We need a bench instrument for tablet quality-control labs: a seven-vessel dissolution tester with its own sampling pump and fraction collector. Today an analyst stands there with a syringe all day. It has to run the USP <711> paddle test in standard 1 litre glass vessels, 900 ml each, at 37 ± 0.5 °C. All paddles turn at the same speed, from 25 to 200 rpm. It should be warm within 45 minutes from a 20 °C room. At each time point it takes 5 ml from all seven vessels together, filtered through the usual 25 mm discs, and fills the tubes within 30 seconds. It must manage 20 time points unattended, one 16 × 110 mm tube per vessel. One blocked filter mustn't spoil the other six samples.

Benches are crowded. The tester may be 660 mm wide and the collector 400 mm, and neither deeper than 620 mm with its plugs in. There's a shelf 800 mm above the bench, and the tester has to open under it far enough to lift the vessels out. One person opens it with one hand, 50 N at most. The whole system stays under 70 kg dry. Supply is 230 V, rated 1,100 W, to IEC 61010-1. Labs stock 3 mm PTFE line with 1/4-28 flat-bottom fittings, so use those between the units, and give it an RS-232 port. Expect splashes of water and dilute acid.

We'll sell about 200 a year, as a premium product: cost matters less than trust in the result. We have a sheet-metal and machine shop with welding, and the usual outside suppliers for castings, plastics, printing, glass, coating, gears and electronics.

**Design reasoning**

**What the brief fixes**

Heat: with water 220 mm above the bench, the bath round seven vessels holds about 17.5 l, and the vessels hold 6.3 l. (17.5 + 6.3) × 4.19 × 17 K = 1,695 kJ, so 1,000 W needs 28 minutes before losses.

Sampling: 5 ml in 30 s is at least 10 ml/min per channel, on seven channels at once.

Space: the width limit decides how the vessels stand, and the shelf decides how the head opens.

**Layout: what fits the bench**

| Question | Taken | Alternative | Why it loses |
|---|---|---|---|
| Vessel pattern | Four behind, three in front, 135 mm pitch | One row | 7 collars × 128 = 896 mm; 660 allowed |
| Opening | Head swings 65° on a rear hinge | Straight lift | Needs 392 mm to free a vessel, so the motor cap reaches 857 mm |
| Heating | One water bath | Seven heated jackets | Seven regulators, and the tablet is hidden |
| Sample inlet | Through the hollow stirrer shaft | Separate dip tube | Another body in the stirred flow |
| Dispensing | Seven needles together | One travelling needle | 7 × 19 s = 133 s |
| Tube store | Two racks of 13 rows, side by side | One rack of 20 rows | 245 mm of guides and carriage + 20 × 21 = 665 mm deep |

Tester, pump and collector are separate units, so no lift involves the whole mass.

**A head that swings without touching glass**

The rear paddles hang 271 mm in front of the hinge. A hinge at the head's seam, 290 mm up, would carry their feet 57 mm forward as they rise, into the 51 mm vessel radius. At 193 mm up, the foot moves 14 mm and the corners of the 74.5 mm wide top 7 to 10 mm, where 13.7 mm is free. Two 10 mm gooseneck arms reach down to that hinge.

The head is estimated at 13.5 kg: 13.5 × 9.81 × 0.27 = 36 N m, and the lids add 2. Two damped gas springs give 2 × 193 N × 0.062 m = 24 N m when shut. The hand lifts 14 N m / 0.48 m = 29 N. At 65° the springs hold the head on rubber stops with about 14 N m. Two coned pins set the vessel plate to the head before its screws are tightened.

**Seven paddles at one speed**

One 420 rpm gear motor drives all spindles through a 3 mm pitch belt: 420 × 24/40 = 252 rpm. Seven motors would need matching. The motor's 0.8 N m becomes 1.33 N m, about 1.2 after losses, or 0.17 N m a spindle. That has to turn two lip seals each, besides the paddle.

Each spindle has two preloaded 6902 bearings 40 mm apart. The paddle's foot hangs 204 mm below the lower one, so an error between the seats grows five times. Both seats are therefore ground on one arbor. A ring on each shaft's shoulder sets its paddle 25 mm off the vessel bottom.

An empty vessel displaces 1.13 l: 11 N of lift against 5 N of glass. A bayonet collar bonded to each vessel centres it and holds it down.

**Moving liquid, and surviving a blocked filter**

Seven 8 mm pistons in a ring share one crank. The area is 50.3 mm² and the stroke 10 mm, so 0.50 ml × 32 rpm = 16 ml/min each, and 5 ml takes 19 s. A peristaltic pump is simpler, but its volume drifts as its tubing wears. Heads of 38 mm on a 94 mm circle fit a 150 mm case.

The pistons need about 150 N, an estimate with seals. At a 5 mm throw that is 0.75 N m, from a 5 N m motor. A blocked filter starves only its own piston, which then pulls at most 0.1 N/mm² × 50 mm² = 5 N more, and the other six channels run on. A blocked outlet line opens a relief valve in its pump head at 1.5 bar, half of what the solenoid valves bear, and the stroke returns to the inlet.

**Reaching 26 rows**

A stepper and belt index the carriage 21 mm a row. At 1.1 A it holds 0.30 N m / 6.4 mm = 47 N. A 4 kg carriage on plain bushes drags 8 N, and about 8 N more because the belt pulls at one side. We count on 25 N at speed, which leaves 9 N for pulling the line bundles and cable along; their drag is to be measured. Travel is 275 mm and 273 are used.

A second stepper with an 8 mm lead screw shifts only the needles, 125 mm in 2.5 s. It gives about 50 N (2π × 0.22 N m / 8 mm at 30% efficiency) against a few newtons. The needles cross over a waste trough with the valves off, so no drop lands in a tube on the way across. Between trough and row they do pass over other tubes, so dripping is to be tested.

**Materials and processes at 200 a year**

| Pieces | Material | Process | What it asks of the shape |
|---|---|---|---|
| Base sheets, rear cover, carriage, pump case | Aluminium 5052-H32 | Laser, machine deburring, press brake, powder coat; base welded | Flat blanks, open bends |
| Collector frames, drive plate | Aluminium 6061-T6 | Laser, then mill | Pockets from one face |
| Tank | Acrylic | Routed, cemented | Flat plates |
| Vessel collars, 1,400 a year | ABS | Injection moulded | Lugs lean 5° so the halves shut on a slope |
| Head cover | ABS, 3 mm | Thermoformed, routed | Sides lean 1.5° |
| Motor cap | PA12 | Powder printed | No draft needed |
| Shafts, paddles, pistons | Stainless 316 | Turned, laser | Round, welded blade |
| Pump heads; manifold, trough, needle bar, drip tray | PTFE; PP | Turned; milled | Straight drilled passages |
| Racks, cross-slide frame and arm | Stainless 304 | Laser, some bent | 1 to 3 mm sheet |

Bought: vessels, motors, gas springs, bearings, belts, profile rail, solenoid valves, heater, circulator, power supply, sensors, stop button and fittings.

Hand brushing would leave the long edges of the large sheet pieces to chance, so their blanks are deburred by machine before bending.

**Keeping mains, water and moving lines apart**

Mains stays in the tester's rear housing, where the terminals of inlet, supply and relay lie under a sheet cover of their own. Only 24 V and data leave the housing. The bath water runs in short 13 mm silicone hoses, and weep holes in the tray let a leak out. Sample lines have outside fittings in one colour per channel. Those to the carriage hang in a slack loop long enough for its full travel.

**Assembly and service**

The base is welded and coated, then takes stop button, supply, tank and heater. The head is built upright on its drive plate: spindles, shafts, motor, belt, cover. It joins the base and is raised to 75° to fit the springs at free length; the stops follow. The cross slide is built on the bench and goes into the carriage with two screws. In use, filter caps unscrew from above, vessels turn out of their bayonets, and shafts unscrew by hand.

**Check against the brief**

| Target | Verdict |
|---|---|
| USP <711> paddle | Blade 74.5 mm wide, radius 41.5 mm, 25 mm off the bottom: met. The shaft must also stay within 2 mm of the vessel's axis and turn without significant wobble; neither is shown, so both are to be measured at all seven places. The sampling hole lies 42 mm above the blade. At 900 ml the surface is 127 mm above the vessel's bottom and the blade's top 44 mm, so mid-zone is (127 − 44) / 2 = about 42 mm up, and a hole at 25 mm would be 17 mm too low. Place met; hole and sieve are still to be qualified |
| 37 ± 0.5 °C | To be tested |
| Warm in 45 min | 28 min before losses; to be tested |
| 25 to 200 rpm | Top speed met, 252 rpm; 25 rpm and seal drag to be tested |
| 5 ml × 7 in 30 s | By displacement 19 s, or 27 s with the longest needle travel first; what filter, valves and needle purge add isn't shown, so the delivered volume is to be tested |
| 25 mm discs, 16 × 110 tubes | Met: 25.2 mm disc seats, 16.3 mm rack holes |
| 20 time points | Met, 26 rows; only one rack comes with tubes, so the lab adds 49 (20 × 7 − 91) of its own for a full run |
| Blocked filter | Starves its own piston only; to be tested |
| Tester 660 × 620 mm | Met, 595 × 574 mm over stop button and link plug, without lines; about 85 mm remain behind the mains inlet for its plug |
| Collector 400 × 620 mm | Met by the unit itself, 363 × 558 mm; with its hanging lines it takes about 520 mm of width: missed. Lines must leave at the back, the carriage's in a loop over the hood, to be tried for travel and depth. The waste hose can't cross the electronics behind the trough, so it runs back close along the left frame, under the key duct |
| Opens under 800 mm, vessels lift out | Met, about 710 mm; rear collars pass their paddles by about 5 mm |
| 50 N, one hand | 29 N calculated, 34 N with springs 10% weak; to be tested |
| 70 kg dry | 60 kg, estimated |
| 230 V, 1,100 W | To be tested: 1,000 W of heat and 94 W for stirrers, circulator, pump and valves would leave 6 W for boards and losses, so the controller holds the heater to 900 W on average while it samples, which leaves 106 W |
| Line, fittings, RS-232 | Line and fittings met: 3 mm PTFE, 1/4-28 flat-bottom ports. RS-232 has its 9-pin D-sub socket; the data link is to be tested |
| IEC 61010-1 | To be tested |
| Splashes of water and dilute acid | To be tested; acid left standing would attack an anodised drip tray, so tray and drip collars are milled from PP in one piece, as collars pressed into PP would creep loose and leak onto the couplings below. An inner rim, 2 mm higher than the outer wall, keeps standing acid off the aluminium column. A press fit there would creep too, so the tray slips over the column with 0.5 mm of play and rests on its shoulder, where a pin keeps it from turning |
| Premium cost | Not costed |

Open until the buyer answers: the open head reaches about 135 mm behind the plugs, and its sample lines at least 15 mm further, so the tester can't stand against a wall. Can the buyer's bench spare 574 + 135 − 620 = 89 mm more for opening it, and room for the lines besides?

Trade-offs I accept: one belt failure stops all seven paddles. The index axis has 2 mm to spare and the needles 1 mm at each side of their slot. The index belt is clamped by friction alone, which needs a pull test.

**A stop button that stays in reach**

Raising the head stops the stirrers, but not pump or carriage. A latching stop button therefore sits in the tester's front rail, at the end next to the collector; on the head it would swing out of reach. Its two break contacts drop two relays on the controller board, which cut the 24 V to all motors and to the heater's relay, since the circulator stops too. Releasing it sets nothing moving, as a hand may still be in the racks: the relays come in again only when the enter key is pressed. That key sits on the head, so the head board's electronics, display and keypad get their 24 V past the relays, on a core of their own; the stirrer motor's goes through them. The button lies in a 4 mm recess and stands 19 mm out of the rail.

The model that follows still has the collector's sample lines at its sides. Their routing holds up its release.

design.py (build123d, millimetres) builds the pieces and their assembly, and ends with product, the parts list, where each made piece names the folder of its shop programs. Its other words: bodies: what moves as one, the first standing still; joins: how the copies of a body hold; joints: a tree, each at 0 in the pose drawn; stops: copies that meet at the end of a range; loops: pins that close a linkage; couples: gears, screws, belts and cables; cables: drawn only; order: each copy with the way it comes from, and how far; show: about six seconds of the product at work; yearly: how many are made in a year; spec: the ratings, loads, sizes and flows of such a product; drives: what moves each axis; tools: tool points with their payload; unit: two parts of one bought reducer or screw. Part 1 of 6:

FILE: design.py
"""Seven-vessel tablet dissolution tester with ring piston pump and fraction collector."""

import math
from collections import namedtuple
from functools import cache

from build123d import *


UP, DOWN, LEFT, RIGHT, FRONT, BACK = (0, 0, 1), (0, 0, -1), (-1, 0, 0), (1, 0, 0), (0, -1, 0), (0, 1, 0)
SIDES = (-1, 1)
CHANNELS = 7
COLOURS = {"Black": "#151515", "Red": "#c81e1e", "Orange": "#f0601a", "Yellow": "#f0d020", "Green": "#1a9a4a", "Blue": "#17508c", "Violet": "#b8508c"}

# ---------------------------------------------------------------- standard sizes
PITCH = {2.5: 0.45, 3: 0.5, 4: 0.7, 5: 0.8, 6: 1, 8: 1.25}
CLEAR = {3: 3.4, 4: 4.5, 5: 5.5, 6: 6.6}
HEADS = {  # head diameter, head height, key
    "ISO4762": {3: (5.5, 3, 2.5), 4: (7, 4, 3), 5: (8.5, 5, 4), 6: (10, 6, 5)},
    "ISO7380": {3: (5.7, 1.65, 2), 4: (7.6, 2.2, 2.5), 5: (9.5, 2.75, 3)},
    "ISO10642": {3: (6.72, 1.86, 2), 4: (8.96, 2.48, 2.5), 5: (11.2, 3.1, 3)},
    "TAPPING": {2.9: (5.5, 2.4, 2), 4.2: (8, 3.5, 2.5)},
}
PORT_D, PORT_PITCH, PORT_DRILL, PORT_THREAD, PORT_DEPTH = 6.35, 0.907, 5.5, 6, 8  # 1/4-28 UNF flat-bottom port
FITTING_H, LINE_D, LINE_BORE, LINE_IN = 14, 3, 1.5, PORT_DEPTH - 2  # PTFE line 3 x 1.5
CLINCH = {3: 4.2, 4: 5.4}  # holes for self-clinching nuts and standoffs
SPRING_WASHER, SPRING_WASHER_T = {3: (3.2, 7), 4: (4.3, 9)}, 0.5  # DIN 137, pressed flat, under screws that clamp PP
EDGE_BREAK = 0.4  # on the cut edges of plates and panels that a hand meets; not drawn
BOARD_L, BOARD_W, BOARD_T, BOARD_HOLES, BOARD_LIFT = 110, 70, 1.6, (102, 62), 10
BOARD_PLUGS = [-37, -18.5, 0, 18.5, 37]  # places of the sockets along both long edges
BOARD_PLUG_Y = 29
Bearing = namedtuple("Bearing", "bore d w")
Pulley = namedtuple("Pulley", "teeth pitch od bore hub hub_l flange flange_t face screw")
Clip = namedtuple("Clip", "d w t reach")
GearMotor = namedtuple("GearMotor", "d gear can_d can encoder shaft boss pcd")
SHAFT_D, SHAFT_FLAT = 8, 7  # both gear motors

# ---------------------------------------------------------------- tester: base and rear housing
WIDTH, DEPTH, SIDE_T = 595, 520, 8
INNER = WIDTH / 2 - SIDE_T
SKIRT_Z, BASE_TOP, RAIL_R = 3, 53, 6
ARCH = (52, 85, 450, 483, 17)  # hand hole under each side: four places along y, and its height
SLOPE_Y, HOUSING_Y, HOUSING_TOP = 262, 326, 288
TRAY_Z, TRAY_T, REAR_Y, REAR_T, REAR_LOW = 45, 3, 515, 2, 5
BULKHEAD_LIP = 20
REAR_RAIL_W, REAR_RAIL_H, REAR_RAIL_Z = 5, 20, 268
REAR_SCREWS = [(x, z) for z in (20, REAR_RAIL_Z) for x in (-200, 0, 200)]
BOSS_D, BOSS_L, ANCHOR_D, SPIGOT_HOLE = 25, 27, 20, 12
FEET = [(s * 250, y) for s in SIDES for y in (50, 470)]
FOOT_H = TRAY_Z - TRAY_T - BOSS_L
STOP_AT, STOP_SINK, STOP_M, STOP_L, STOP_RING = (200, 25), (40, 4), 22, 34, (22.4, 39, 1)  # the stop button: x, z on the front rail, its recess, thread, length behind and yellow ring
STOP_LEAD_AT = (-62, 342)  # its lead comes up through the tray here, outside the mains cover
SUPPLY_AT, SUPPLY_SIZE, SUPPLY_HOLES = (127, 385), (159, 97, 30), (117, 77)
RELAY_AT, RELAY_HOLES = (127, 470), 47.6
HEATER_AT, HEATER_HOLES, HEATER_AXIS, HEATER_ENDS = (-45, 410), 70, 32, (-55, 75)
CIRCULATOR_AT, CIRCULATOR_HOLES, CIRCULATOR_AXIS = (-175, 445), 66, 32
EARTH_AT, COVER_EARTH_AT, TAG_T = [(60, 484), (60, 460), (172, 450), (-20, 480)], (-20, 150), 0.8  # a stud for each wire on the tray; x, z on the rear cover
MAINS_X, MAINS_TOP, MAINS_T, MAINS_FLANGE, MAINS_SCREW_Y = (42, 212), 146, 1.5, 17, (360, 490)  # the cover over all mains terminals, from inside
MAINS_GROMMETS, MAINS_GROMMET_D, MAINS_VENT = [(338, 115), (338, 125)], 12, (3, 25)  # y, z: the heater's cable on the left, the 24 V leads on the right
WEEP_HOLES = [(-130, 365), (-130, 490), (0, 350), (0, 470)]  # a leak leaves here
CONTROLLER_AT = (110, 190)  # x, z on the bulkhead
INLET_AT, SERIAL_AT, LINK_AT = (127, 110), (90, 180), (170, 180)  # x, z on the inlet panel and on the rear cover
INLET_Y, INLET_FOOT, INLET_GAP, INLET_WINDOW = REAR_Y - 0.5, 18, 2, (56, 58)  # the panel's face, foot and gap to the mains cover; the window in the rear cover
INLET_CUT, INLET_SCREWS, SERIAL_CUT, SERIAL_SCREWS, LINK_D = (27.5, 47.5), 40, (19.5, 11), 25, 16  # IEC C14, D-sub 9, GX16

# ---------------------------------------------------------------- tester: bath
TANK_W, TANK_FRONT, TANK_BACK, TANK_TOP, TANK_T = 574, 10, 301, 282, 8
TANK_LEDGE, TANK_STUDS = 322, [(x, 312) for x in (-240, 0, 240)]  # the floor runs on behind the tank; the middle stud locates it, the others lie in slots
BATH_SENSORS, BATH_SENSOR_L = [(-135, 120), (-135, 205)], (50, 8)  # x, z and length of the Pt100 and the level switch in the tank's back
TANK_WALL_H = TANK_TOP - TRAY_Z - TANK_T
NIPPLE_X, NIPPLE_Z, NIPPLE_M = (CIRCULATOR_AT[0], 20), TRAY_Z + CIRCULATOR_AXIS, 16
HOSE, BARB_D, BARB_L, CLIP_D, CLIP_W = (13, 19), 13.6, 20, 18.2, 9  # barb and clip squeeze the hose's wall
NIPPLE_HEX, NIPPLE_L, NIPPLE_NUT_H, GASKET_T, GASKET_GAP = 22, 16, 5, 2, 1.6
DRAIN_AT, DRAIN_Z = (-100, 270), 22
LUG_L, LUG_W, LUG_T = 28, 24, 15
KNOBS, KNOB_HOLE, WASHER = [(s * 264, y) for s in SIDES for y in (40, 276)], 8, (5.3, 15, 1)
LOCATORS, LOCATOR_D, LOCATOR_TIP, LOCATOR_HOLE = [(s * 225, 85) for s in SIDES], 12, 6, 12.4  # the head's pins set the vessel plate before its screws are tightened
DECK_T = 3
DECK_TOP = TANK_TOP + DECK_T
APRON_Y, APRON_HALF, APRON_FLAT, APRON_LOW, APRON_END = 20, 276.5, 95, 240, 262
APRON_SLOT_X, APRON_SLOT_W, APRON_SLOT_Z = 91, 6, 249
STATION_PITCH, FRONT_ROW, REAR_ROW = 135, 92, 224
STATIONS = [((k - 3) * STATION_PITCH / 2, FRONT_ROW if k % 2 else REAR_ROW) for k in range(CHANNELS)]
VESSEL_BORE, VESSEL_WALL, VESSEL_DEPTH, VESSEL_FLANGE, VESSEL_FLANGE_T = 102, 3, 210, 120, 4  # USP 1 litre vessel
VESSEL_HOLE, COLLAR_D, COLLAR_BORE, COLLAR_WALL, COLLAR_LOW = 114, 128, 109, 2, 6.5
BAYONETS, BAYONET_R, BAYONET_ARC, BAYONET_STOP, BAYONET_PLAY = (30, 150, 270), 60, 16, 2, 0.4  # angles of the stops; a lug's reach and angle; a stop's angle
BAYONET_SLOT, BAYONET_RAMP = DECK_T + 0.4, (8, 1)  # takes the coated plate; length and drop of the lead-in on each lug
COLLAR_SPIGOT, COLLAR_RELIEF, BAYONET_LEAN = VESSEL_HOLE - 0.4, 0.5, 5
VESSEL_TOP = DECK_TOP + COLLAR_WALL + VESSEL_FLANGE_T

# ---------------------------------------------------------------- tester: head
HEAD_HALF, HEAD_LOW, HEAD_SEAM, HEAD_TOP, HEAD_RIM = 290, 300, 290, 388, 398
HEAD_NOSE, HEAD_BROW, HEAD_RIM_BACK, HEAD_FLAT, HEAD_TAIL = -3, 17, 31, (43, 378), 473
HEAD_WALL, HEAD_R, HEAD_STEP_Y = 3, 6, 329
HEAD_DRAFT = 1.5  # the sides lean in so that the cover leaves its tool
FACE_LEAN = math.degrees(math.atan2(HEAD_BROW - HEAD_NOSE, HEAD_RIM - HEAD_LOW))
FACE = Plane((0, HEAD_NOSE, HEAD_LOW), RIGHT, Vector(FRONT).rotate(Axis.X, -FACE_LEAN))  # the head's front: x across, y up the slope
RECESS_W, RECESS_H, FLAP_W, FLAP_LOW = 120, 90, 140, 8  # 25 for the fingers between the flap and the tank
KEYPAD_X, KEYPAD_S, KEYPAD_T = (84, 281), (4, 92), 0.8
DISPLAY_AT, DISPLAY_VIEW = (137.5, 54), (73, 41)
KEY, SOFT_KEYS, SOFT_KEY_S, ENTER_X = 10, (112, 130, 148, 166, 190, 203, 216, 234, 247), 18, 264
CURSOR_AT, CURSOR_R, NUMBERS_AT, NUMBERS_PITCH = (202, 55), 11, (246.5, 55), (13.5, 14.3)
KEYPAD_TAIL, KEYPAD_TAIL_SLOT = (225, 40), (22, 8)
GRIP_W, GRIP_Y, GRIP_LOW, GRIP_LIP, GRIP_T, GRIP_SCREWS = 87, 9, 287, 318, 2, [(-30, 310), (30, 310)]
PLATE_HALF, PLATE_FRONT, PLATE_BACK, PLATE_Z, PLATE_T = 280, 24, 420, 305, 10
PLATE_TOP = PLATE_Z + PLATE_T
PLATE_NOTCHES = [(-235, -75, 285), (75, 245, 375)]  # from x, to x, front edge
BUFFERS = [(s * 219, 45) for s in SIDES]
COVER_LUGS, COVER_LUG_X, COVER_LUG_L, COVER_LUG_H = (70, 300), 272, 30, 15
PROBE_AT, PROBE_LOW, PROBE_H, PROBE_M, PROBE_LEAD_AT = (240, 122), 130, 35, 12, (262, 205)
SPARE_PORTS, SPARE_PORT_D = [(-233, 284), (135, 232)], 10
HEAD_BOARD_AT = (155, 325)
HEAD_SWITCH_AT, HEAD_SWITCH_GAP = (135, 175), 3  # it looks at the vessel plate, and drops out before the front paddles are 1.3 high
COVER_POST_R, COVER_POST_ANGLES = 35, [50] * (CHANNELS - 1) + [130]  # two posts, opposite each other, carry the cover at each filter head
MOTOR_AT = (0, 320)
CAP_D, CAP_STEP, CAP_TOP_D, CAP_H, CAP_WALL, CAP_HOLE = 86, 38, 78, 77, 2.5, 70
CAP_SCREW_R, CAP_SCREW_ANGLES = 39, (65, 245)
LEAD_NOTCH_W, LEAD_NOTCH_R = 18, 41  # cover and cap pass over the motor's leads here, wherever the belt's tension has set the motor
DUCT_W, DUCT_BACK, DUCT_MOUTH, DUCT_Y = 60, 57, 40, 48.5  # the lines' way down behind the cap
RETURN_SLOT = (DUCT_W - 16, 8)

# hinge
HINGE_Y, HINGE_Z, HEAD_OPENS = 495, 193, 65
ARM_T, ARM_X = 10, INNER - BOSS_L - 1.2  # outer face, behind the bush's flange
ARM_HUB, ARM_IN, ARM_OUT, SPOKE_ANGLE, SPOKE_HALF = 14, 118, 146, -32, 13
ARM_FOOT, ARM_FOOT_H, ARM_SCREWS = (340, 418), 13, (375, 408)
ARM_SLOT = (22, 104)  # in the rear cover's top, for an arm and the cable beside it
SPRING_R, SPRING_ANGLE, SPRING_ANCHOR, SPRING_GAP = 65, 12, (345, 61), 13
SPRING_L, SPRING_STROKE, SPRING_FORCE, SPRING_EYE_T = 245, 80, 150, 10
# The springs give 1.3 times their force when pushed right in. Shut, 24 N m of theirs stand against 36 of the head, which lies on its buffers with 12 N m;
# past 35 degrees they lift it, and hold it on its stops with 14 N m.
ANCHOR_L = INNER - ARM_X + ARM_T
PIVOT_D, PIVOT_L, STOP_R, STOP_D = 10, 12, 100, 24
STOP_ANGLE = SPOKE_ANGLE + HEAD_OPENS + math.degrees(math.asin((SPOKE_HALF + STOP_D / 2) / STOP_R))

# spindle cartridge, heights from the drive plate's top
SPINDLE_BEARING = Bearing(15, 28, 7)
LOWER_BEARING, UPPER_BEARING, PRELOAD_H = -8, 32, 1.4
HOUSING_D, HOUSING_FLANGE, HOUSING_FLANGE_T, HOUSING_PCD, HOUSING_H = 36, 56, 6, 46, 43
NOSE_M, NOSE_END, NOSE_SHOULDER, NOSE_BORE = 18, -22, -13.8, 11
HANGER_D, HANGER_FLANGE, HANGER_LOW, HANGER_THREAD = 25, 32, -32, 9
NOSE_SEAL, CLIP_T, CLIP_SLOT = (10, 18, 4), 1.2, 1.3
SPINDLE_COLLAR, SPINDLE_LOW, SPINDLE_TOP, SPINDLE_STEP = 18, -9, 65, 53
SHAFT_M, HEIGHT_RING = 8, 2  # the shaft screws in from below by hand, M8 x 1; a ring of 0.5 to 4 sets each paddle's height
PULLEY_Z = 44
SPINDLE_PULLEY = Pulley(40, 3, 37.44, 15, 28, 7.5, 42, 1.2, 10.3, 5)
MOTOR_PULLEY = Pulley(24, 3, 22.16, 8, 16, 7.5, 26, 1.2, 10.3, 4)
BELT_W, BELT_T = 9, 1.2
BELT_Z = PLATE_TOP + PULLEY_Z + SPINDLE_PULLEY.hub_l + SPINDLE_PULLEY.flange_t + SPINDLE_PULLEY.face / 2
IDLER, IDLER_POST_D = Bearing(8, 24, 11), 14
IDLER_Z = BELT_Z - IDLER.w / 2
IDLERS = [(-STATION_PITCH / 2, 102), (STATION_PITCH / 2, 102), (STATION_PITCH, 214), (27, 232), (-27, 232), (-STATION_PITCH, 214)]
STIR_MOTOR = GearMotor(52, 30, 60, 34, 8, 26, 25, 40)
BRIDGE_HALF, BRIDGE_FOOT, BRIDGE_H, BRIDGE_W, BRIDGE_T, BRIDGE_SCREWS = 37, 66, 66, 56, 3, (112, 32)

# stirrer: paddle to USP <711>
STIRRER_D, STIRRER_BORE, JOURNAL_D, STIRRER_TOP = 10, 3, 6, 411
BLADE_H, BLADE_T, BLADE_R, BLADE_FOOT, BLADE_CORNER = 19, 4, 41.5, 42, 1.2
PADDLE_Z = VESSEL_TOP - VESSEL_DEPTH + 25
SHANK_L, NECK_D, NECK_L, SHANK_PILOT, SHANK_STUD = 57, 8, 10, 4, 9
SUCTION_Z, SUCTION_D = BLADE_H + 42, 2  # midway from the blade's top to the surface of 900 ml
STIRRER_Z = PADDLE_Z + SHANK_L + NECK_L
LID_D, LID_T, LID_CONE, LID_CONE_H, LID_SINK = 120, 9, (98.5, 101), 3, 1
LID_Z = VESSEL_TOP - LID_CONE_H
LID_FLOAT = PLATE_TOP + NOSE_SHOULDER - LID_Z - LID_T
CHUTE_D, CHUTE_WALL, CHUTE_R = 25, 1, 35.5  # takes tablets to 22 and the pharmacopoeia's sinker
PLUG_D, PLUG_H, PLUG_STEM = 29, 5, 12
CORD, CORD_SLOT, DISC_CORD = 1.5, 2, 2  # O-rings of the filter cap and under the disc
CHUTE_ANGLES = [-50, 90, -90, 90, -90, 90, -130]
RETURN_TURN = 36  # from the chute round to the return line
RETURN_CLIP, RETURN_CLIP_AT = Clip(9, 12, 1.4, 13), (0, 358)  # grips the seven return lines where they enter the head
FILTER_D, FILTER_BODY, FILTER_M, FILTER_PITCH, FILTER_THREAD = 34, 18, 30, 1.5, 10
FILTER_SPIGOT, FILTER_SPIGOT_L, FILTER_GROOVE, FILTER_HOLE, PEG_R, PEG_HOLE = 18, 6.5, -3.5, 19.2, 12.5, 7  # it floats in the cover and finds the shaft
FILTER_CAP_D, FILTER_CAP_SKIRT, FILTER_CAP_H, FILTER_CAP_TOP, PIN_HOLE_D = 39, 12, 22, 20, 3
FILTER_SEAL, FILTER_SEAL_Z, PEG_L = (6, 16, 5), 17, 12
FILTER_DISC, DISC_T, FRIT_D, FRIT_T, GALLERY_D, GALLERY_H = 25, 0.5, 20, 1.5, 17, 1  # the disc lies against a frit, which drains into a gallery

# ---------------------------------------------------------------- pump, from the middle of its front
PUMP_AT = (795, 330, 0)  # its place behind the collector
PUMP_HALF, PUMP_SPLIT, PUMP_BACK, PUMP_TOP, PUMP_FOOT = 75, 150, 345, 322, 8
PUMP_SKIN, PUMP_CHASSIS_T, PUMP_LIP, PUMP_DECK_T, PUMP_WELD_Z = 1.5, 2, 32, 3, 275
PUMP_SCREWS, PUMP_SCREW_Z, PUMP_TIE_Z = (30, 125, 180, 315), 22, 250
PUMP_FEET = [(s * 60, y) for s in SIDES for y in (25, 318)]
PUMP_VENTS, PUMP_VENT_Y, PUMP_VENT_Z, PUMP_LAMP = (15, 10, 5, 18), 262, 298, (35, 310)  # count, pitch, width, height
PUMP_WALL_Y, PUMP_WALL_T, PUMP_WALL_FOOT, PUMP_WALL_GAP, PUMP_HORN_X = 88, 8, 45, 56, 65
PUMP_BOARD_AT, PUMP_LINKS = (0, 240), [(-30, 90), (30, 90)]
PUMP_MOTOR = GearMotor(42, 50, 41.8, 67, 14, 22, 25, 35)
CRANK_Z, THROW, ROD_L, ROD_T, WRIST_D = 205, 5, 66, 10, 6
CRANK_BEARING, CRANK_COLLAR, CRANK_COLLAR_L, CRANK_SEAT_L = Bearing(25, 37, 7), 28, 8.5, 10.5
BIG_END, WRIST_SEAT = CRANK_BEARING.d - 0.015, WRIST_D - 0.02  # press fits
BIG_END_LIP = 34  # the bearing is pressed against it
WRIST_Z = CRANK_Z - THROW + ROD_L
YOKE_D, YOKE_T, YOKE_Z = 108, 10, 285
GUIDE_D, GUIDE_SEAT, GUIDE_HEAD, GUIDE_HEAD_L, GUIDE_L, GUIDE_SLOT = 12, 14, 20, 29, 112, 21
GUIDE_BUSH, GUIDE_BUSHES = (12, 16, 20), (0, 45)
RING_Y, RING_R, RING_D = PUMP_SPLIT / 2, 47, 136
RING_ANGLES = [-90 - k * 360 / CHANNELS for k in range(CHANNELS)]
COLUMN_D, COLUMN_STEP, COLUMN_TOP_D, COLUMN_H, COLUMN_PILOT, COLUMN_SCREW_R, COLUMN_BORE = 62, 75, 58, 134, 20, 20, 92
DRIP_H, DRIP_FLOOR, DRIP_WALL = 18, 6, 3
DRIP_COLLAR, SLINGER_D, SLINGER_H, SLINGER_Z = (10, 12, 20), 14, 4.5, 419  # a weep runs off the slinger, outside the collar, into the tray
KEY_PIN, KEY_PIN_IN, KEY_PIN_Z, KEY_SLOT = (3, 8), 5, 2, 3.7  # radial pins that clock yoke and tray
COLUMN_PIN, COLUMN_PIN_AT = (4, 16), (0, COLUMN_SCREW_R)  # clock the column on the deck, and the head plate on the column
COLUMN_PIN_SLOT = 5  # radial, in the head plate: the pilot centres it, and the pin only clocks it
HEAD_PLATE_T, POST_R, POST_H = 10, 61, 30
SEAL_PLATE_D, SEAL_PLATE_T = 112, 2
PISTON_D, PISTON_TOP, PUSH_ROD_D, PUSH_ROD_STUD = 8, 476, 6, 8  # 8 x 10 stroke at 32 rpm gives 16 ml a minute
BALL_D, BALL_H, BALL_Z = 23, 21, 357
BALL_BORE, BALL_GAP, CROSS_PIN, CROSS_PIN_Z = 7.5, 1, (2.5, 16), 5  # rod and piston slide on two crossed pins, so the piston floats 0.75 each way
PUMP_HEAD_D, PUMP_HEAD_WAIST, PUMP_HEAD_STEPS, PUMP_HEAD_M = 38, 33, (5, 20, 33, 37), 20
PUMP_HEAD_BORE, PUMP_HEAD_ROOM, PISTON_SEAL = 8.1, 19, (8, 14, 4)  # the bore guides the piston; it compresses air 4 times, so it primes dry lines
PUMP_PORT_X, PUMP_WAY_D, PUMP_WAY_LOW = 5, 2.5, 17
VALVE_INSERT, INSERT_SEAT, INSERT_Z, BORE_PLUG_L = (3, 5), 2.9, 20, 9  # valves and plugs are pressed into the PTFE
RELIEF_AT, RELIEF_WAY_D, RELIEF_WAY_Z, RELIEF_REACH = (0, PUMP_PORT_X), 2, 26.5, 5  # the relief valve lets the bore back to the inlet by a cross drilling
PUMP_HEAD_Z = PUMP_TOP + COLUMN_H + SEAL_PLATE_T + HEAD_PLATE_T

# ---------------------------------------------------------------- collector, from the middle of its front
COLLECTOR_AT = (687, -238, 0)
FRAME_HALF, FRAME_T, FRAME_D, FRAME_LOW, FRAME_TOP = 155, 20, 520, 8, 215
FRAME_IN = FRAME_HALF - FRAME_T
WINDOWS, WINDOW_Z = [(48, 195), (218, 350)], (73, 155)
REBATE_DEPTH, REBATE_Z, REBATE_Y = 10, 174, 12
SIDE_POCKET = (372, {-1: 505, 1: 445}, 62, 160, 15)  # y from, to (left, right), z from, to, depth
FRAME_VENT, FRAME_VENTS = (5, 12), [(377 + 15 * k, 46) for k in range(4)]
FLOOR_Z, FLOOR_T, BAR_W, BARS = 50, 2, 20, (26, 330, 508)
BAR_Z = FLOOR_Z - FLOOR_T - BAR_W / 2
RUNNERS, BAR_HOLE_Y = (-125, 0, 125), 6  # the holes lie beside those in the bar's ends
RUNNER_SCREWS = (BARS[0] - BAR_HOLE_Y, BARS[1] + BAR_HOLE_Y)
RUNNER_W, RUNNER_H, RUNNER_LEDGE, RUNNER_Y, RUNNER_RIB = 15, 15, 12, (12, 345), 4
KEEPER_Y, KEEPER_H, STOP_RELIEF = (26, 31.5, 35.5), 1.5, 4  # a rack rides over the ramp and drops in behind it
SPLASH_Y, SPLASH_TOP, LID_Y, SPLASH_SCREWS = 352, 172, 446, [(-90, 366), (90, 366)]
TROUGH_X, TROUGH_Y, TROUGH_Z, TROUGH_WALL, TROUGH_FLOOR = (-126, 126), (321, 369), (164, 177), 3, 5  # under the needles at home, behind both racks
TROUGH_SCREWS, WASTE_AT, WASTE_M = [(s * 40, 363) for s in SIDES], (2, 341), 10
COLLECTOR_FEET = [(s * (FRAME_HALF - FRAME_T / 2), y) for s in SIDES for y in (16, FRAME_D - 30)]
GUARD_Y, GUARD_T = (6, 46), 2
DUCT_SIZE, DUCT_Z, DUCT_ENDS, DUCT_SCREWS, KEYS_Y = (25, 45, 2), 189.5, (12, 510), (75, 260, 490), 95
DUCT_SPACER = 6
RAIL_D, RAIL_X, RAIL_Z = 16, 132, 204
HOLDER_L, HOLDER_W, HOLDER_H, HOLDER_BORE, HOLDERS, HOLDER_SCREWS = 40, 25, 22, 15, (58, 403), (22, 34)
RAIL_SCREW_Y = -HOLDER_BORE / 2  # a set screw holds each rail, from above in one of its holders
BUMPER_T = 3
SLIDER_Y, SLIDER_L, SLIDER_X, SLIDER_LOW, SLIDER_BUSH = 368, 62, (112, 144), 191, (16, 18, 12)
SLIDER_SCREW_X, SLIDER_SCREWS, CLAMP_SCREWS, CLAMP_T, CLAMP_GAP = 117.5, 46, 20, 5, 0.6
SHOE_SLOT, SHOE_FLOAT = RAIL_D + 0.2, 2  # the right rail guides the carriage, the left one only carries it
INDEX_PULLEY = Pulley(20, 2, 12.22, 5, 16, 7, 16, 1, 7, 3)
INDEX_BELT_X, INDEX_BELT_Y, INDEX_BELT_W, INDEX_BELT_T = 138, (30, 480), 6, 0.8
INDEX_BELT_Z = SLIDER_LOW - INDEX_BELT_T - INDEX_PULLEY.od / 2
STEPPER_X, STEPPER_S, STEPPER_L, STEPPER_HOLES = 120, 42.3, 48, 31  # NEMA 17
STEPPER_POSTS, STEPPER_SLOT = [(INDEX_BELT_Y[1] + s * 16, z) for s in SIDES for z in (110, 150)], 6  # y, z on the right frame; the slots tension the belt
COLLECTOR_BOARD_AT, COLLECTOR_LINK, HOME_AT, LID_GROMMET = (-30, 450), (-80, 110), (120, 393), (45, 495)
HOOD_HALF, HOOD_Y, HOOD_LOW, HOOD_TOP, HOOD_R, HOOD_T, CARRIAGE_T = 160, (313, 460), 223, 360, 25, 1.5, 3
HOOD_WINDOW, WIRE_HOLE, WIRE_HOLE_D = (248, 280, 321), (-138, 250), 12  # width, z from, to
BOND_ANGLE = -45  # a lead from the left manifold screw ties the carriage, which runs on plastic, to 0 V
HOOD_CLIP = Clip(18, 12, 1.4, 17)  # holds the feed lines and the carriage's cable on the hood
MANIFOLD_T, MANIFOLD_Z, MANIFOLD_SCREWS, HOOD_SCREWS = 30, (264, 330), [(-140, 316), (140, 316)], (278, 302)
INLET_Z, RETURN_Z, OUTLET_Z, VALVE_SCREWS = 312, 290, 280, (271, 323)
VALVE_W, VALVE_BASE, VALVE_COIL, VALVE_LIFT = 16, 12, 38, 1
NEEDLE_Y, NEEDLE_TIP, NEEDLE_IN = 330, 180, 6
ROWS, ROW_PITCH, COLUMN_PITCH, TUBE_D, TUBE_L = 13, 21, 17.5, 16, 110  # test tube 15 ml
RACK_W, RACK_X, RACK_Y, RACK_TOP, RACK_FASCIA, RACK_T, RACK_BASE_T = 124, RUNNERS[2] / 2, (36, 330), 160, 28, 1, 1.5
RACK_BASE_W, RACK_SHELF = RUNNERS[2] - RUNNER_RIB - 0.5, 110
RACK_POST_D, RACK_POST_X, RACK_POST_Y, TUBE_SEAT = 8, 40, (44, 322), 8
RACK_Z = FLOOR_Z + RUNNER_LEDGE
RACK_POST_L = RACK_TOP - RACK_T - RACK_Z - RACK_BASE_T
COLUMNS = [(k - 3) * COLUMN_PITCH for k in range(CHANNELS)]
ROW_Y = [NEEDLE_Y - (k + 1) * ROW_PITCH for k in range(ROWS)]
CHANNEL_X = [RACK_X + x for x in COLUMNS]
TRAVEL = SLIDER_Y - SLIDER_L / 2 - 1 - HOLDERS[0] - BUMPER_T

# cross slide in the hood, which sets the needles over either rack
SHIFT, SHIFT_OVER, SHIFT_Y, SHIFT_Z = 2 * RACK_X, 1, 433, 262  # from rack to rack; on to a buffer; the lead screw's axis
SHIFT_T, SHIFT_BEND, SHIFT_FRAME_W, SHIFT_CHEEK_TOPS = 3, 4, 42, (254, 304)
SHIFT_BUFFER_D, SHIFT_BUFFER_H, SHIFT_BUFFERS = 16, 8, [(SHIFT_Y, 244), (SHIFT_Y + 10, 291)]  # y, z on the left and the right cheek
SHIFT_HOME_AT, SHIFT_HOME_GAP = (SHIFT_Y - 7, 292), 2
SHIFT_ARM_X, SHIFT_PAD_W, SHIFT_FLANGE_X, SHIFT_FLANGE_TOP = (-18, 2), 24, 14, 298
SHIFT_RAIL_L, SHIFT_RAIL_W, SHIFT_RAIL_H, SHIFT_RAIL_PITCH, SHIFT_RAIL_SINK = 160, 9, 6.5, 20, 3.5  # miniature profile rail, size 9
SHIFT_PIN, SHIFT_PIN_PROUD = (3, 8), 1.5  # the rail lies against two pins, whose lower ends locate the frame in the carriage
SHIFT_BLOCK, SHIFT_BLOCK_HOLES, SHIFT_BLOCK_X = (28.9, 20, 10), (10, 15), -2.5
SHIFT_MOTOR_L, LEAD_SCREW_D, LEAD_SCREW_L, LEAD_SCREW_PITCH, LEAD_SCREW_STARTS = 34, 8, 160, 2, 4  # NEMA 17 with Tr8 x 8
LEAD_NUT_D, LEAD_NUT_ENDS, LEAD_NUT_FLANGE, LEAD_NUT_T, LEAD_NUT_PCD, LEAD_NUT_ANGLE = 10.2, (-5, 10), 22, 3.5, 16, 45
NEEDLE_BAR_X, NEEDLE_BAR_Y, NEEDLE_BAR_Z, NEEDLE_BAR_REBATE = (SHIFT_ARM_X[0], 123), (322, 342), (228, 242), (337, 230.5)
NEEDLE_SEAT, NEEDLE_MOUTH, NEEDLE_PORT_Z, NEEDLE_SLOT = LINE_D - 0.1, LINE_D + 0.6, 236, LINE_D + 2  # the needles are pressed in
OUTLET_FITTING_H, OUTLET_LINE_D, OUTLET_LINE_BORE = 8, 1.6, 0.8  # PTFE line 1/16 inch, in short fittings
CARRIAGE_BOARD_AT = (83, 320)  # x, z on the carriage's rear wall
SHIFT_FRAME_Z = HOOD_LOW + CARRIAGE_T
SHIFT_ARM_Z = SHIFT_FRAME_Z + SHIFT_T + SHIFT_BLOCK[2]
SHIFT_RAIL_X = SHIFT_BLOCK_X - SHIFT / 2
SHIFT_CHEEKS = [x + s * (SHIFT_OVER + SHIFT_BUFFER_H) for s, x in zip(SIDES, (SHIFT_ARM_X[0] - SHIFT, SHIFT_FLANGE_X))]  # their inner faces


# ================================================================ features
def at(point, way=UP, x=None):
    """A place whose z points along way."""
    return Location(Plane(point, x_dir=x or (BACK if abs(Vector(way).X) > 0.9 else RIGHT), z_dir=way))


def polar(r, angle, about=(0, 0)):
    return about[0] + r * math.cos(math.radians(angle)), about[1] + r * math.sin(math.radians(angle))


def grid(size, about=(0, 0)):
    """The four corners of a hole pattern."""
    return [(about[0] + u * size[0] / 2, about[1] + v * size[1] / 2) for u in SIDES for v in SIDES]


def pair(apart, about=(0, 0)):
    return [(about[0] + s * apart / 2, about[1]) for s in SIDES]


def block(x0, x1, y0, y1, z0, z1, mode=Mode.ADD):
    with Locations(((x0 + x1) / 2, (y0 + y1) / 2, (z0 + z1) / 2)):
        Box(abs(x1 - x0), abs(y1 - y0), abs(z1 - z0), mode=mode)


def stub(d, length, points=((0, 0, 0),), way=UP, mode=Mode.ADD):
    """Cylinders that start at the points and run along way."""
    with Locations(*[at(p, way) for p in points]):
        Cylinder(d / 2, length, align=(Align.CENTER, Align.CENTER, Align.MIN), mode=mode)


def drill(d, depth, points=((0, 0, 0),), way=UP):
    stub(d, depth, points, way, Mode.SUBTRACT)


def tap_blind(m, depth, points, way):
    """A blind thread, with its core hole three pitches deeper."""
    drill(m, depth, points, way)
    drill(round(m - PITCH[m], 1), depth + 3 * PITCH[m], points, way)


def sink(m, depth, points, way):
    """Clearance holes for countersunk screws, ISO 10642."""
    with Locations(*[at(p, -Vector(way)) for p in points]):
        CounterSinkHole(CLEAR[m] / 2, HEADS["ISO10642"][m][0] / 2, depth, 90)


def port(points, way):
    drill(PORT_D, PORT_THREAD, points, way)
    drill(PORT_DRILL, PORT_DEPTH, points, way)


def outline(plane, *corners):
    """A polygon; a third number rounds that corner."""
    with BuildSketch(plane) as sketch:
        Polygon(*[c[:2] for c in corners], align=None)
        for u, v, r in (c for c in corners if len(c) > 2):
            fillet(sketch.vertices().sort_by_distance((u, v, 0))[0], r)
    return sketch.sketch


def half(*corners):
    """Half the section of a round piece, from (diameter, z); a third number chamfers that corner."""
    with BuildSketch(Plane.XZ) as sketch:
        Polygon(*[(c[0] / 2, c[1]) for c in corners], align=None)
        for d, z, size in (c for c in corners if len(c) > 2):
            chamfer(sketch.vertices().sort_by_distance((d / 2, z, 0))[0], size)
    return sketch.sketch


def beside(corners, gap):
    """The line that runs gap to the right of a row of corners."""
    points = [Vector(c) for c in corners]
    ways = [(b - a).normalized() for a, b in zip(points, points[1:])]
    moved = [p + Vector(u.Y + v.Y, -u.X - v.X) * (gap / (1 + u.dot(v))) for p, u, v in zip(points, ways[:1] + ways, ways + ways[-1:])]
    return [(p.X, p.Y) for p in moved]


def bent(plane, corners, t, r=None):
    """The section of a bent sheet: one face runs through the corners, and the metal lies to their right."""
    r, other, rounded = r or t, beside(corners, t), [[], []]
    for a, b, c, inner in zip(corners, corners[1:], corners[2:], other[1:]):
        outside = (b[0] - a[0]) * (c[1] - b[1]) < (b[1] - a[1]) * (c[0] - b[0])
        rounded[0].append((*b, r + t * outside))
        rounded[1].insert(0, (*inner, r + t * (not outside)))
    return outline(plane, corners[0], *rounded[0], corners[-1], other[-1], *rounded[1], other[0])


def panel(plane, size, points=((0, 0),), r=0.0):
    """Rectangles about the points, with corners of radius r."""
    with BuildSketch(plane) as sketch:
        with Locations(*points):
            if 2 * r == min(size):
                SlotOverall(max(size), min(size), rotation=90 * (size[1] > size[0]))
            elif r:
                RectangleRounded(*size, r)
            else:
                Rectangle(*size)
    return sketch.sketch


def sector(z, inner, outer, start, arc):
    """A piece of a ring about the z axis, anticlockwise from the angle start."""
    with BuildSketch(Plane.XY.offset(z)) as sketch:
        Circle(outer)
        Circle(inner, mode=Mode.SUBTRACT)
        Polygon((0, 0), polar(2 * outer, start), polar(2 * outer, start + arc), align=None, mode=Mode.INTERSECT)
    return sketch.sketch


def hexagon(across, z=0.0):
    with BuildSketch(Plane.XY.offset(z)) as sketch:
        RegularPolygon(across / 2, 6, major_radius=False)
    return sketch.sketch


def on(z, points):
    return [(x, y, z) for x, y in points]


def upright(y, points):
    return [(x, y, z) for x, z in points]


def about_hinge(r, angle):
    """y and z from the head's hinge; the angle rises from the front."""
    return polar(r, 180 - angle)


TRAY_SCREWS = pair(RELAY_HOLES, RELAY_AT) + pair(HEATER_HOLES, (HEATER_AT[0], HEATER_AT[1] - HEATER_AXIS)) + pair(CIRCULATOR_HOLES, CIRCULATOR_AT)
MAINS_SCREWS = [(x + s * (MAINS_FLANGE - 6), y) for s, x in zip(SIDES, MAINS_X) for y in MAINS_SCREW_Y]
BACK_PORTS = [(x, NIPPLE_Z) for x in NIPPLE_X] + BATH_SENSORS
CHUTES = [polar(CHUTE_R, a, p) for a, p in zip(CHUTE_ANGLES, STATIONS)]
PEGS = [(x, y + s * PEG_R) for x, y in STATIONS for s in SIDES]
RETURNS = [polar(CHUTE_R, a + RETURN_TURN, p) for a, p in zip(CHUTE_ANGLES, STATIONS)]
RETURN_CLIP_SCREW = (RETURN_CLIP_AT[0] + RETURN_CLIP.reach, RETURN_CLIP_AT[1])
COVER_POSTS = [polar(COVER_POST_R, a + turn, p) for a, p in zip(COVER_POST_ANGLES, STATIONS) for turn in (0, 180)]
HOUSING_SCREWS = [polar(HOUSING_PCD / 2, a + k, p) for a, p in zip(CHUTE_ANGLES, STATIONS) for k in (-60, 60, 180)]
SPRING_PIN = tuple(a + b for a, b in zip((HINGE_Y, HINGE_Z), about_hinge(SPRING_R, SPRING_ANGLE)))
STOP_PIN = tuple(a + b for a, b in zip((HINGE_Y, HINGE_Z), about_hinge(STOP_R, STOP_ANGLE)))
RING = [polar(RING_R, a) for a in RING_ANGLES]
RING_POSTS = [polar(POST_R, a + 180 / CHANNELS) for a in RING_ANGLES]
COLUMN_SCREWS = [polar(COLUMN_SCREW_R, a) for a in (30, 150, 270)]
RACK_POSTS = [(s * RACK_POST_X, y) for s in SIDES for y in RACK_POST_Y]
RACK_PLACES = [(x, y) for y in ROW_Y for x in COLUMNS]
SHIFT_RAIL_HOLES = [x + (SHIFT_RAIL_PITCH - SHIFT_RAIL_L) / 2 for x in range(0, SHIFT_RAIL_L, SHIFT_RAIL_PITCH)]
SHIFT_RAIL_SCREWS = [(SHIFT_RAIL_X + x, SHIFT_Y) for x in SHIFT_RAIL_HOLES]
SHIFT_FRAME_SCREWS = pair(70, (SHIFT_RAIL_X, SHIFT_Y - 15))
SHIFT_PINS = pair(120, (SHIFT_RAIL_X, SHIFT_Y + (SHIFT_RAIL_W + SHIFT_PIN[0]) / 2))
SHIFT_ARM_SCREWS = grid(SHIFT_BLOCK_HOLES, (SHIFT_BLOCK_X, SHIFT_Y))
LEAD_NUT_SCREWS = [polar(LEAD_NUT_PCD / 2, LEAD_NUT_ANGLE + a, (SHIFT_Y, SHIFT_Z)) for a in (0, 180)]
NEEDLE_BAR_SCREWS = pair(9, (sum(SHIFT_ARM_X) / 2, NEEDLE_Y))


def motor_holes(motor, about=(0, 0)):
    return [polar(motor.pcd / 2, a, about) for a in (45, 135, 225, 315)]


# ================================================================ tester: base and rear housing
def make_side_member():
    a, b, c, d, high = ARCH
    with BuildPart() as side:
        shape = outline(Plane.YZ, (SIDE_T, SKIRT_Z), (a, SKIRT_Z, 10), (b, high, 10), (c, high, 10), (d, SKIRT_Z, 10), (DEPTH, SKIRT_Z, 3),
                        (DEPTH, HOUSING_TOP, 10), (HOUSING_Y, HOUSING_TOP, 2), (SLOPE_Y, BASE_TOP, 8), (SIDE_T, BASE_TOP))
        extrude(shape, SIDE_T / 2, both=True)
        drill(SPIGOT_HOLE, SIDE_T, [(-SIDE_T / 2, *p) for p in ((HINGE_Y, HINGE_Z), STOP_PIN, SPRING_ANCHOR)], RIGHT)  # their spigots are welded and ground flush
    return side.part


def make_front_rail():
    with BuildPart() as rail:
        block(-WIDTH / 2, WIDTH / 2, 0, SIDE_T, SKIRT_Z, BASE_TOP)
        fillet(rail.edges().filter_by(Axis.Z).group_by(Axis.Y)[0], RAIL_R)
        for d, deep in (STOP_SINK, (STOP_M + 0.3, SIDE_T)):  # the stop button
            drill(d, deep, [(STOP_AT[0], 0, STOP_AT[1])], BACK)
    return rail.part


def make_tray():
    with BuildPart() as tray:
        extrude(bent(Plane.YZ, [(SIDE_T, TRAY_Z), (REAR_Y, TRAY_Z), (REAR_Y, REAR_LOW)], TRAY_T), INNER, both=True)
        drill(CLEAR[3], TRAY_T, on(TRAY_Z, grid(SUPPLY_HOLES, SUPPLY_AT)), DOWN)
        drill(CLINCH[4], TRAY_T, on(TRAY_Z, TRAY_SCREWS), DOWN)
        drill(CLINCH[4], TRAY_T, upright(REAR_Y, REAR_SCREWS[:3]), FRONT)
        drill(4, TRAY_T, on(TRAY_Z, EARTH_AT), DOWN)  # clinch studs M4
        drill(5, TRAY_T, on(TRAY_Z, TANK_STUDS), DOWN)  # clinch studs M5
        drill(CLEAR[4], TRAY_T, on(TRAY_Z, MAINS_SCREWS), DOWN)
        vents = [(SUPPLY_AT[0] + 32 * k, SUPPLY_AT[1] + SUPPLY_SIZE[1] / 2 + 7) for k in range(-2, 3)]  # the supply's air comes in from below
        extrude(panel(Plane.XY.offset(TRAY_Z), MAINS_VENT[::-1], vents, MAINS_VENT[0] / 2), TRAY_T, DOWN, mode=Mode.SUBTRACT)
        drill(8, TRAY_T, on(TRAY_Z, WEEP_HOLES), DOWN)
        drill(7, TRAY_T, on(TRAY_Z, [STOP_LEAD_AT]), DOWN)
        drill(NIPPLE_HEX + 8, TRAY_T, on(TRAY_Z, [DRAIN_AT]), DOWN)
        drill(NIPPLE_M + 0.5, TRAY_T, [(DRAIN_AT[0], REAR_Y, DRAIN_Z)], FRONT)
    return tray.part


def make_bulkhead():
    top = HOUSING_TOP - REAR_T
    with BuildPart() as wall:
        extrude(bent(Plane.YZ, [(HOUSING_Y, TRAY_Z), (HOUSING_Y, top), (HOUSING_Y + BULKHEAD_LIP, top)], TRAY_T), INNER, both=True)
        drill(36, TRAY_T, upright(HOUSING_Y, BACK_PORTS), BACK)  # hoses and sensors
        drill(CLINCH[3], TRAY_T, upright(HOUSING_Y, grid(BOARD_HOLES, CONTROLLER_AT)), BACK)
    return wall.part


def make_rear_rail():
    with BuildPart() as rail:
        Box(2 * INNER, REAR_RAIL_W, REAR_RAIL_H)
        drill(4, REAR_RAIL_W, [(x, REAR_RAIL_W / 2, 0) for x, _ in REAR_SCREWS[3:]], FRONT)  # M4
    return rail.part


def make_inlet_panel():  # welded to the tray, so that no mains wire moves with a cover
    left, right = MAINS_X[0] + INLET_GAP, MAINS_X[1] - INLET_GAP
    with BuildPart() as sheet:
        extrude(bent(Plane.YZ.offset(left), [(INLET_Y, MAINS_TOP - INLET_GAP), (INLET_Y, TRAY_Z), (INLET_Y - INLET_FOOT, TRAY_Z)], TRAY_T), right - left, RIGHT)
        extrude(panel(Plane.XZ.offset(-INLET_Y), INLET_CUT, [INLET_AT], 2), TRAY_T, FRONT, mode=Mode.SUBTRACT)
        drill(CLEAR[3], TRAY_T, upright(INLET_Y, pair(INLET_SCREWS, INLET_AT)), FRONT)
    return sheet.part


def make_rear_cover():
    back = REAR_Y + REAR_T
    face = Plane.XZ.offset(-back)
    with BuildPart() as cover:
        extrude(bent(Plane.YZ, [(HOUSING_Y, HOUSING_TOP), (back, HOUSING_TOP), (back, REAR_LOW)], REAR_T), INNER - 0.5, both=True)
        for s in SIDES:  # the arms come up here, the right one with the head's cable
            extrude(panel(Plane.XY.offset(HOUSING_TOP), (ARM_SLOT[0], 2 * ARM_SLOT[1]), [(s * (ARM_X + 4 - ARM_SLOT[0] / 2), HOUSING_Y)], 4), REAR_T, DOWN, mode=Mode.SUBTRACT)
        vents = [(12 * k, z) for k in range(-12, 13) for z in (75, 220) if z > MAINS_TOP or 12 * k < MAINS_X[0] - MAINS_FLANGE]  # none opens on a mains terminal
        extrude(panel(face, (4, 36), vents, 2), REAR_T, FRONT, mode=Mode.SUBTRACT)
        extrude(panel(face, INLET_WINDOW, [INLET_AT], 3), REAR_T, FRONT, mode=Mode.SUBTRACT)
        extrude(panel(face, SERIAL_CUT, [SERIAL_AT], 2), REAR_T, FRONT, mode=Mode.SUBTRACT)
        drill(LINK_D + 0.2, REAR_T, upright(back, [LINK_AT]), FRONT)
        drill(3.2, REAR_T, upright(back, pair(SERIAL_SCREWS, SERIAL_AT)), FRONT)
        drill(4, REAR_T, upright(back, [COVER_EARTH_AT]), FRONT)  # clinch stud M4
        drill(NIPPLE_HEX + 4, REAR_T, [(DRAIN_AT[0], back, DRAIN_Z)], FRONT)
        drill(CLEAR[4], REAR_T, upright(back, REAR_SCREWS), FRONT)
    return cover.part

def make_mains_cover():  # parts the mains from the water; bulkhead and inlet panel close its ends, and it slides off backward over the panel
    (left, right), front = MAINS_X, HOUSING_Y + TRAY_T + 0.5
    section = [(right + MAINS_FLANGE, TRAY_Z), (right, TRAY_Z), (right, MAINS_TOP), (left, MAINS_TOP), (left, TRAY_Z), (left - MAINS_FLANGE, TRAY_Z)]
    with BuildPart() as cover:
        extrude(bent(Plane.XZ.offset(-front), section, MAINS_T), INLET_Y - front, BACK)
        drill(CLINCH[4], MAINS_T, on(TRAY_Z, MAINS_SCREWS))
        for s, x, (y, z) in zip(SIDES, MAINS_X, MAINS_GROMMETS):  # open to the front, so that the grommets stay on their cables
            slot = (2 * (y - front) + MAINS_GROMMET_D, MAINS_GROMMET_D)
            extrude(panel(Plane.YZ.offset(x), slot, [(front, z)], MAINS_GROMMET_D / 2), MAINS_T, (s, 0, 0), mode=Mode.SUBTRACT)
        vents = [(y, MAINS_TOP - MAINS_VENT[1]) for y in range(390, 501, 10)]  # on the side away from the water
        extrude(panel(Plane.YZ.offset(right), MAINS_VENT, vents, MAINS_VENT[0] / 2), MAINS_T, mode=Mode.SUBTRACT)
    return cover.part


def make_boss():  # welded on; takes a foot
    with BuildPart() as boss:
        revolve(half((8, 0), (BOSS_D, 0), (BOSS_D, BOSS_L, 0.5), (8, BOSS_L, 0.5)), Axis.Z)  # M8
    return boss.part


def side_boss(d, length):
    """A boss whose spigot lies in a hole of the side member."""
    spigot = SPIGOT_HOLE - 0.1
    with BuildPart() as boss:
        revolve(half((0, -SIDE_T), (spigot, -SIDE_T, 0.5), (spigot, 0), (d, 0), (d, length, 0.5), (0, length)), Axis.Z)
        tap_blind(8, 15, [(0, 0, length)], DOWN)
    return boss.part


def make_pivot_boss():  # takes a pivot or a stop
    return side_boss(BOSS_D, BOSS_L)


def make_spring_anchor():
    return side_boss(ANCHOR_D, ANCHOR_L)


SPRING_CLIP_Z = SPRING_GAP + SPRING_EYE_T + 0.6


def make_spring_stud():  # its collar keeps the spring clear of the pivot's head
    groove, end = SPRING_CLIP_Z + 0.95, SPRING_CLIP_Z + 3  # DIN 6799, 7
    with BuildPart() as pin:
        revolve(half(*stud(8, 0, ARM_T, -1)[::-1], (14, 0, 0.5), (14, SPRING_GAP, 0.5), (8, SPRING_GAP), (8, SPRING_CLIP_Z), (7, SPRING_CLIP_Z), (7, groove), (8, groove), (8, end, 0.5), (0, end)), Axis.Z)
        drill(4, 14, [(-7, 0, SPRING_GAP / 2)], RIGHT)  # for a tommy bar
    return pin.part


# ================================================================ tester: bath
def make_tank_floor():
    with BuildPart() as plate:
        block(-TANK_W / 2, TANK_W / 2, TANK_FRONT, TANK_LEDGE, 0, TANK_T)
        drill(NIPPLE_M + 0.5, TANK_T, on(0, [DRAIN_AT]))
        drill(CLEAR[5], TANK_T, on(0, TANK_STUDS[1:2]))
        extrude(panel(Plane.XY, (CLEAR[5] + 4, CLEAR[5]), TANK_STUDS[::2], CLEAR[5] / 2), TANK_T, mode=Mode.SUBTRACT)  # the acrylic grows when warm and wet
    return plate.part


def make_tank_front():
    with BuildPart() as plate:
        block(-TANK_W / 2, TANK_W / 2, 0, TANK_T, 0, TANK_WALL_H)
    return plate.part


def make_tank_back():
    with BuildPart() as plate:
        add(make_tank_front())
        drill(NIPPLE_M + 0.5, TANK_T, [(x, 0, z - TRAY_Z - TANK_T) for x, z in BACK_PORTS], BACK)
    return plate.part


def make_tank_end():
    with BuildPart() as plate:
        block(-TANK_T / 2, TANK_T / 2, TANK_FRONT + TANK_T, TANK_BACK - TANK_T, 0, TANK_WALL_H)
    return plate.part


def make_tank_lug():
    reach = TANK_W / 2 - TANK_T - KNOBS[-1][0]
    with BuildPart() as lug:
        block(reach - LUG_L, reach, -LUG_W / 2, LUG_W / 2, -LUG_T, 0)
        drill(5, LUG_T, way=DOWN)  # M5
    return lug.part


def make_vessel_plate():
    back, flat = TANK_BACK + 2 * DECK_T + 2, APRON_Y + 2 * DECK_T + 2
    front = Plane.XZ.offset(-APRON_Y)
    with BuildPart() as plate:
        extrude(bent(Plane.YZ, [(APRON_Y, APRON_LOW), (APRON_Y, DECK_TOP), (back, DECK_TOP), (back, APRON_END)], DECK_T), TANK_W / 2, both=True)
        for s in SIDES:
            block(s * APRON_HALF, s * TANK_W, 0, flat, APRON_LOW, DECK_TOP, Mode.SUBTRACT)  # the apron hangs inside the tank
            extrude(outline(front, (s * APRON_FLAT, APRON_LOW), (s * APRON_HALF, APRON_LOW), (s * APRON_HALF, APRON_END)), DECK_T, BACK, mode=Mode.SUBTRACT)
        slot = 2 * (DECK_TOP - APRON_SLOT_Z)
        extrude(panel(front, (APRON_SLOT_W, slot), pair(2 * APRON_SLOT_X, (0, DECK_TOP)), APRON_SLOT_W / 2), flat - APRON_Y, BACK, mode=Mode.SUBTRACT)
        drill(VESSEL_HOLE, DECK_T, on(DECK_TOP, STATIONS), DOWN)
        for a in BAYONETS:  # notches for the collars' lugs
            notch = sector(DECK_TOP, COLLAR_BORE / 2, BAYONET_R + 0.8, a - BAYONET_PLAY, BAYONET_ARC + BAYONET_STOP + 4 * BAYONET_PLAY)
            extrude(Sketch() + [Pos(p) * notch for p in STATIONS], DECK_T, DOWN, mode=Mode.SUBTRACT)
        drill(KNOB_HOLE, DECK_T, on(DECK_TOP, KNOBS), DOWN)
        drill(LOCATOR_HOLE, DECK_T, on(DECK_TOP, LOCATORS[:1]), DOWN)
        extrude(panel(Plane.XY.offset(DECK_TOP), (LOCATOR_HOLE + 2, LOCATOR_HOLE), LOCATORS[1:], LOCATOR_HOLE / 2), DECK_T, DOWN, mode=Mode.SUBTRACT)
        extrude(panel(Plane.XY.offset(DECK_TOP), (8, 24), [(PROBE_AT[0], PROBE_AT[1] + 5)], 4), DECK_T, DOWN, mode=Mode.SUBTRACT)  # the probe swings out through it
    return plate.part


def bayonet_wedge(low, high, arc):
    """The block of a lug, anticlockwise from x, between two inner corners (diameter, z). Its outside and its ends lean, so that the mould's halves shut on a slope."""
    lean = math.radians(BAYONET_LEAN)
    outer = [(2 * (BAYONET_R + (z + BAYONET_SLOT) * math.tan(lean)), z) for _, z in (low, high)]
    with BuildPart() as wedge:
        revolve(half(low, *outer, high), Axis.Z)
        for angle in (90, arc - 90):
            split(bisect_by=Plane((0, 0, -BAYONET_SLOT), z_dir=(*polar(math.cos(lean), angle), math.sin(lean))))
    return wedge.part


def bayonet_window():
    """The room over a lug, with its lead-in; the mould reaches down to it through the flange."""
    ramp, drop = BAYONET_RAMP
    low, inner = -BAYONET_SLOT - drop, COLLAR_SPIGOT - 0.6
    with BuildPart() as window:
        add(bayonet_wedge((inner, low), (inner - 0.2, COLLAR_WALL), BAYONET_ARC))
        extrude(outline(Plane.YZ, (0, low), (COLLAR_D, low), (COLLAR_D, -BAYONET_SLOT), (ramp, -BAYONET_SLOT)), COLLAR_D, RIGHT, mode=Mode.SUBTRACT)
    return window.part
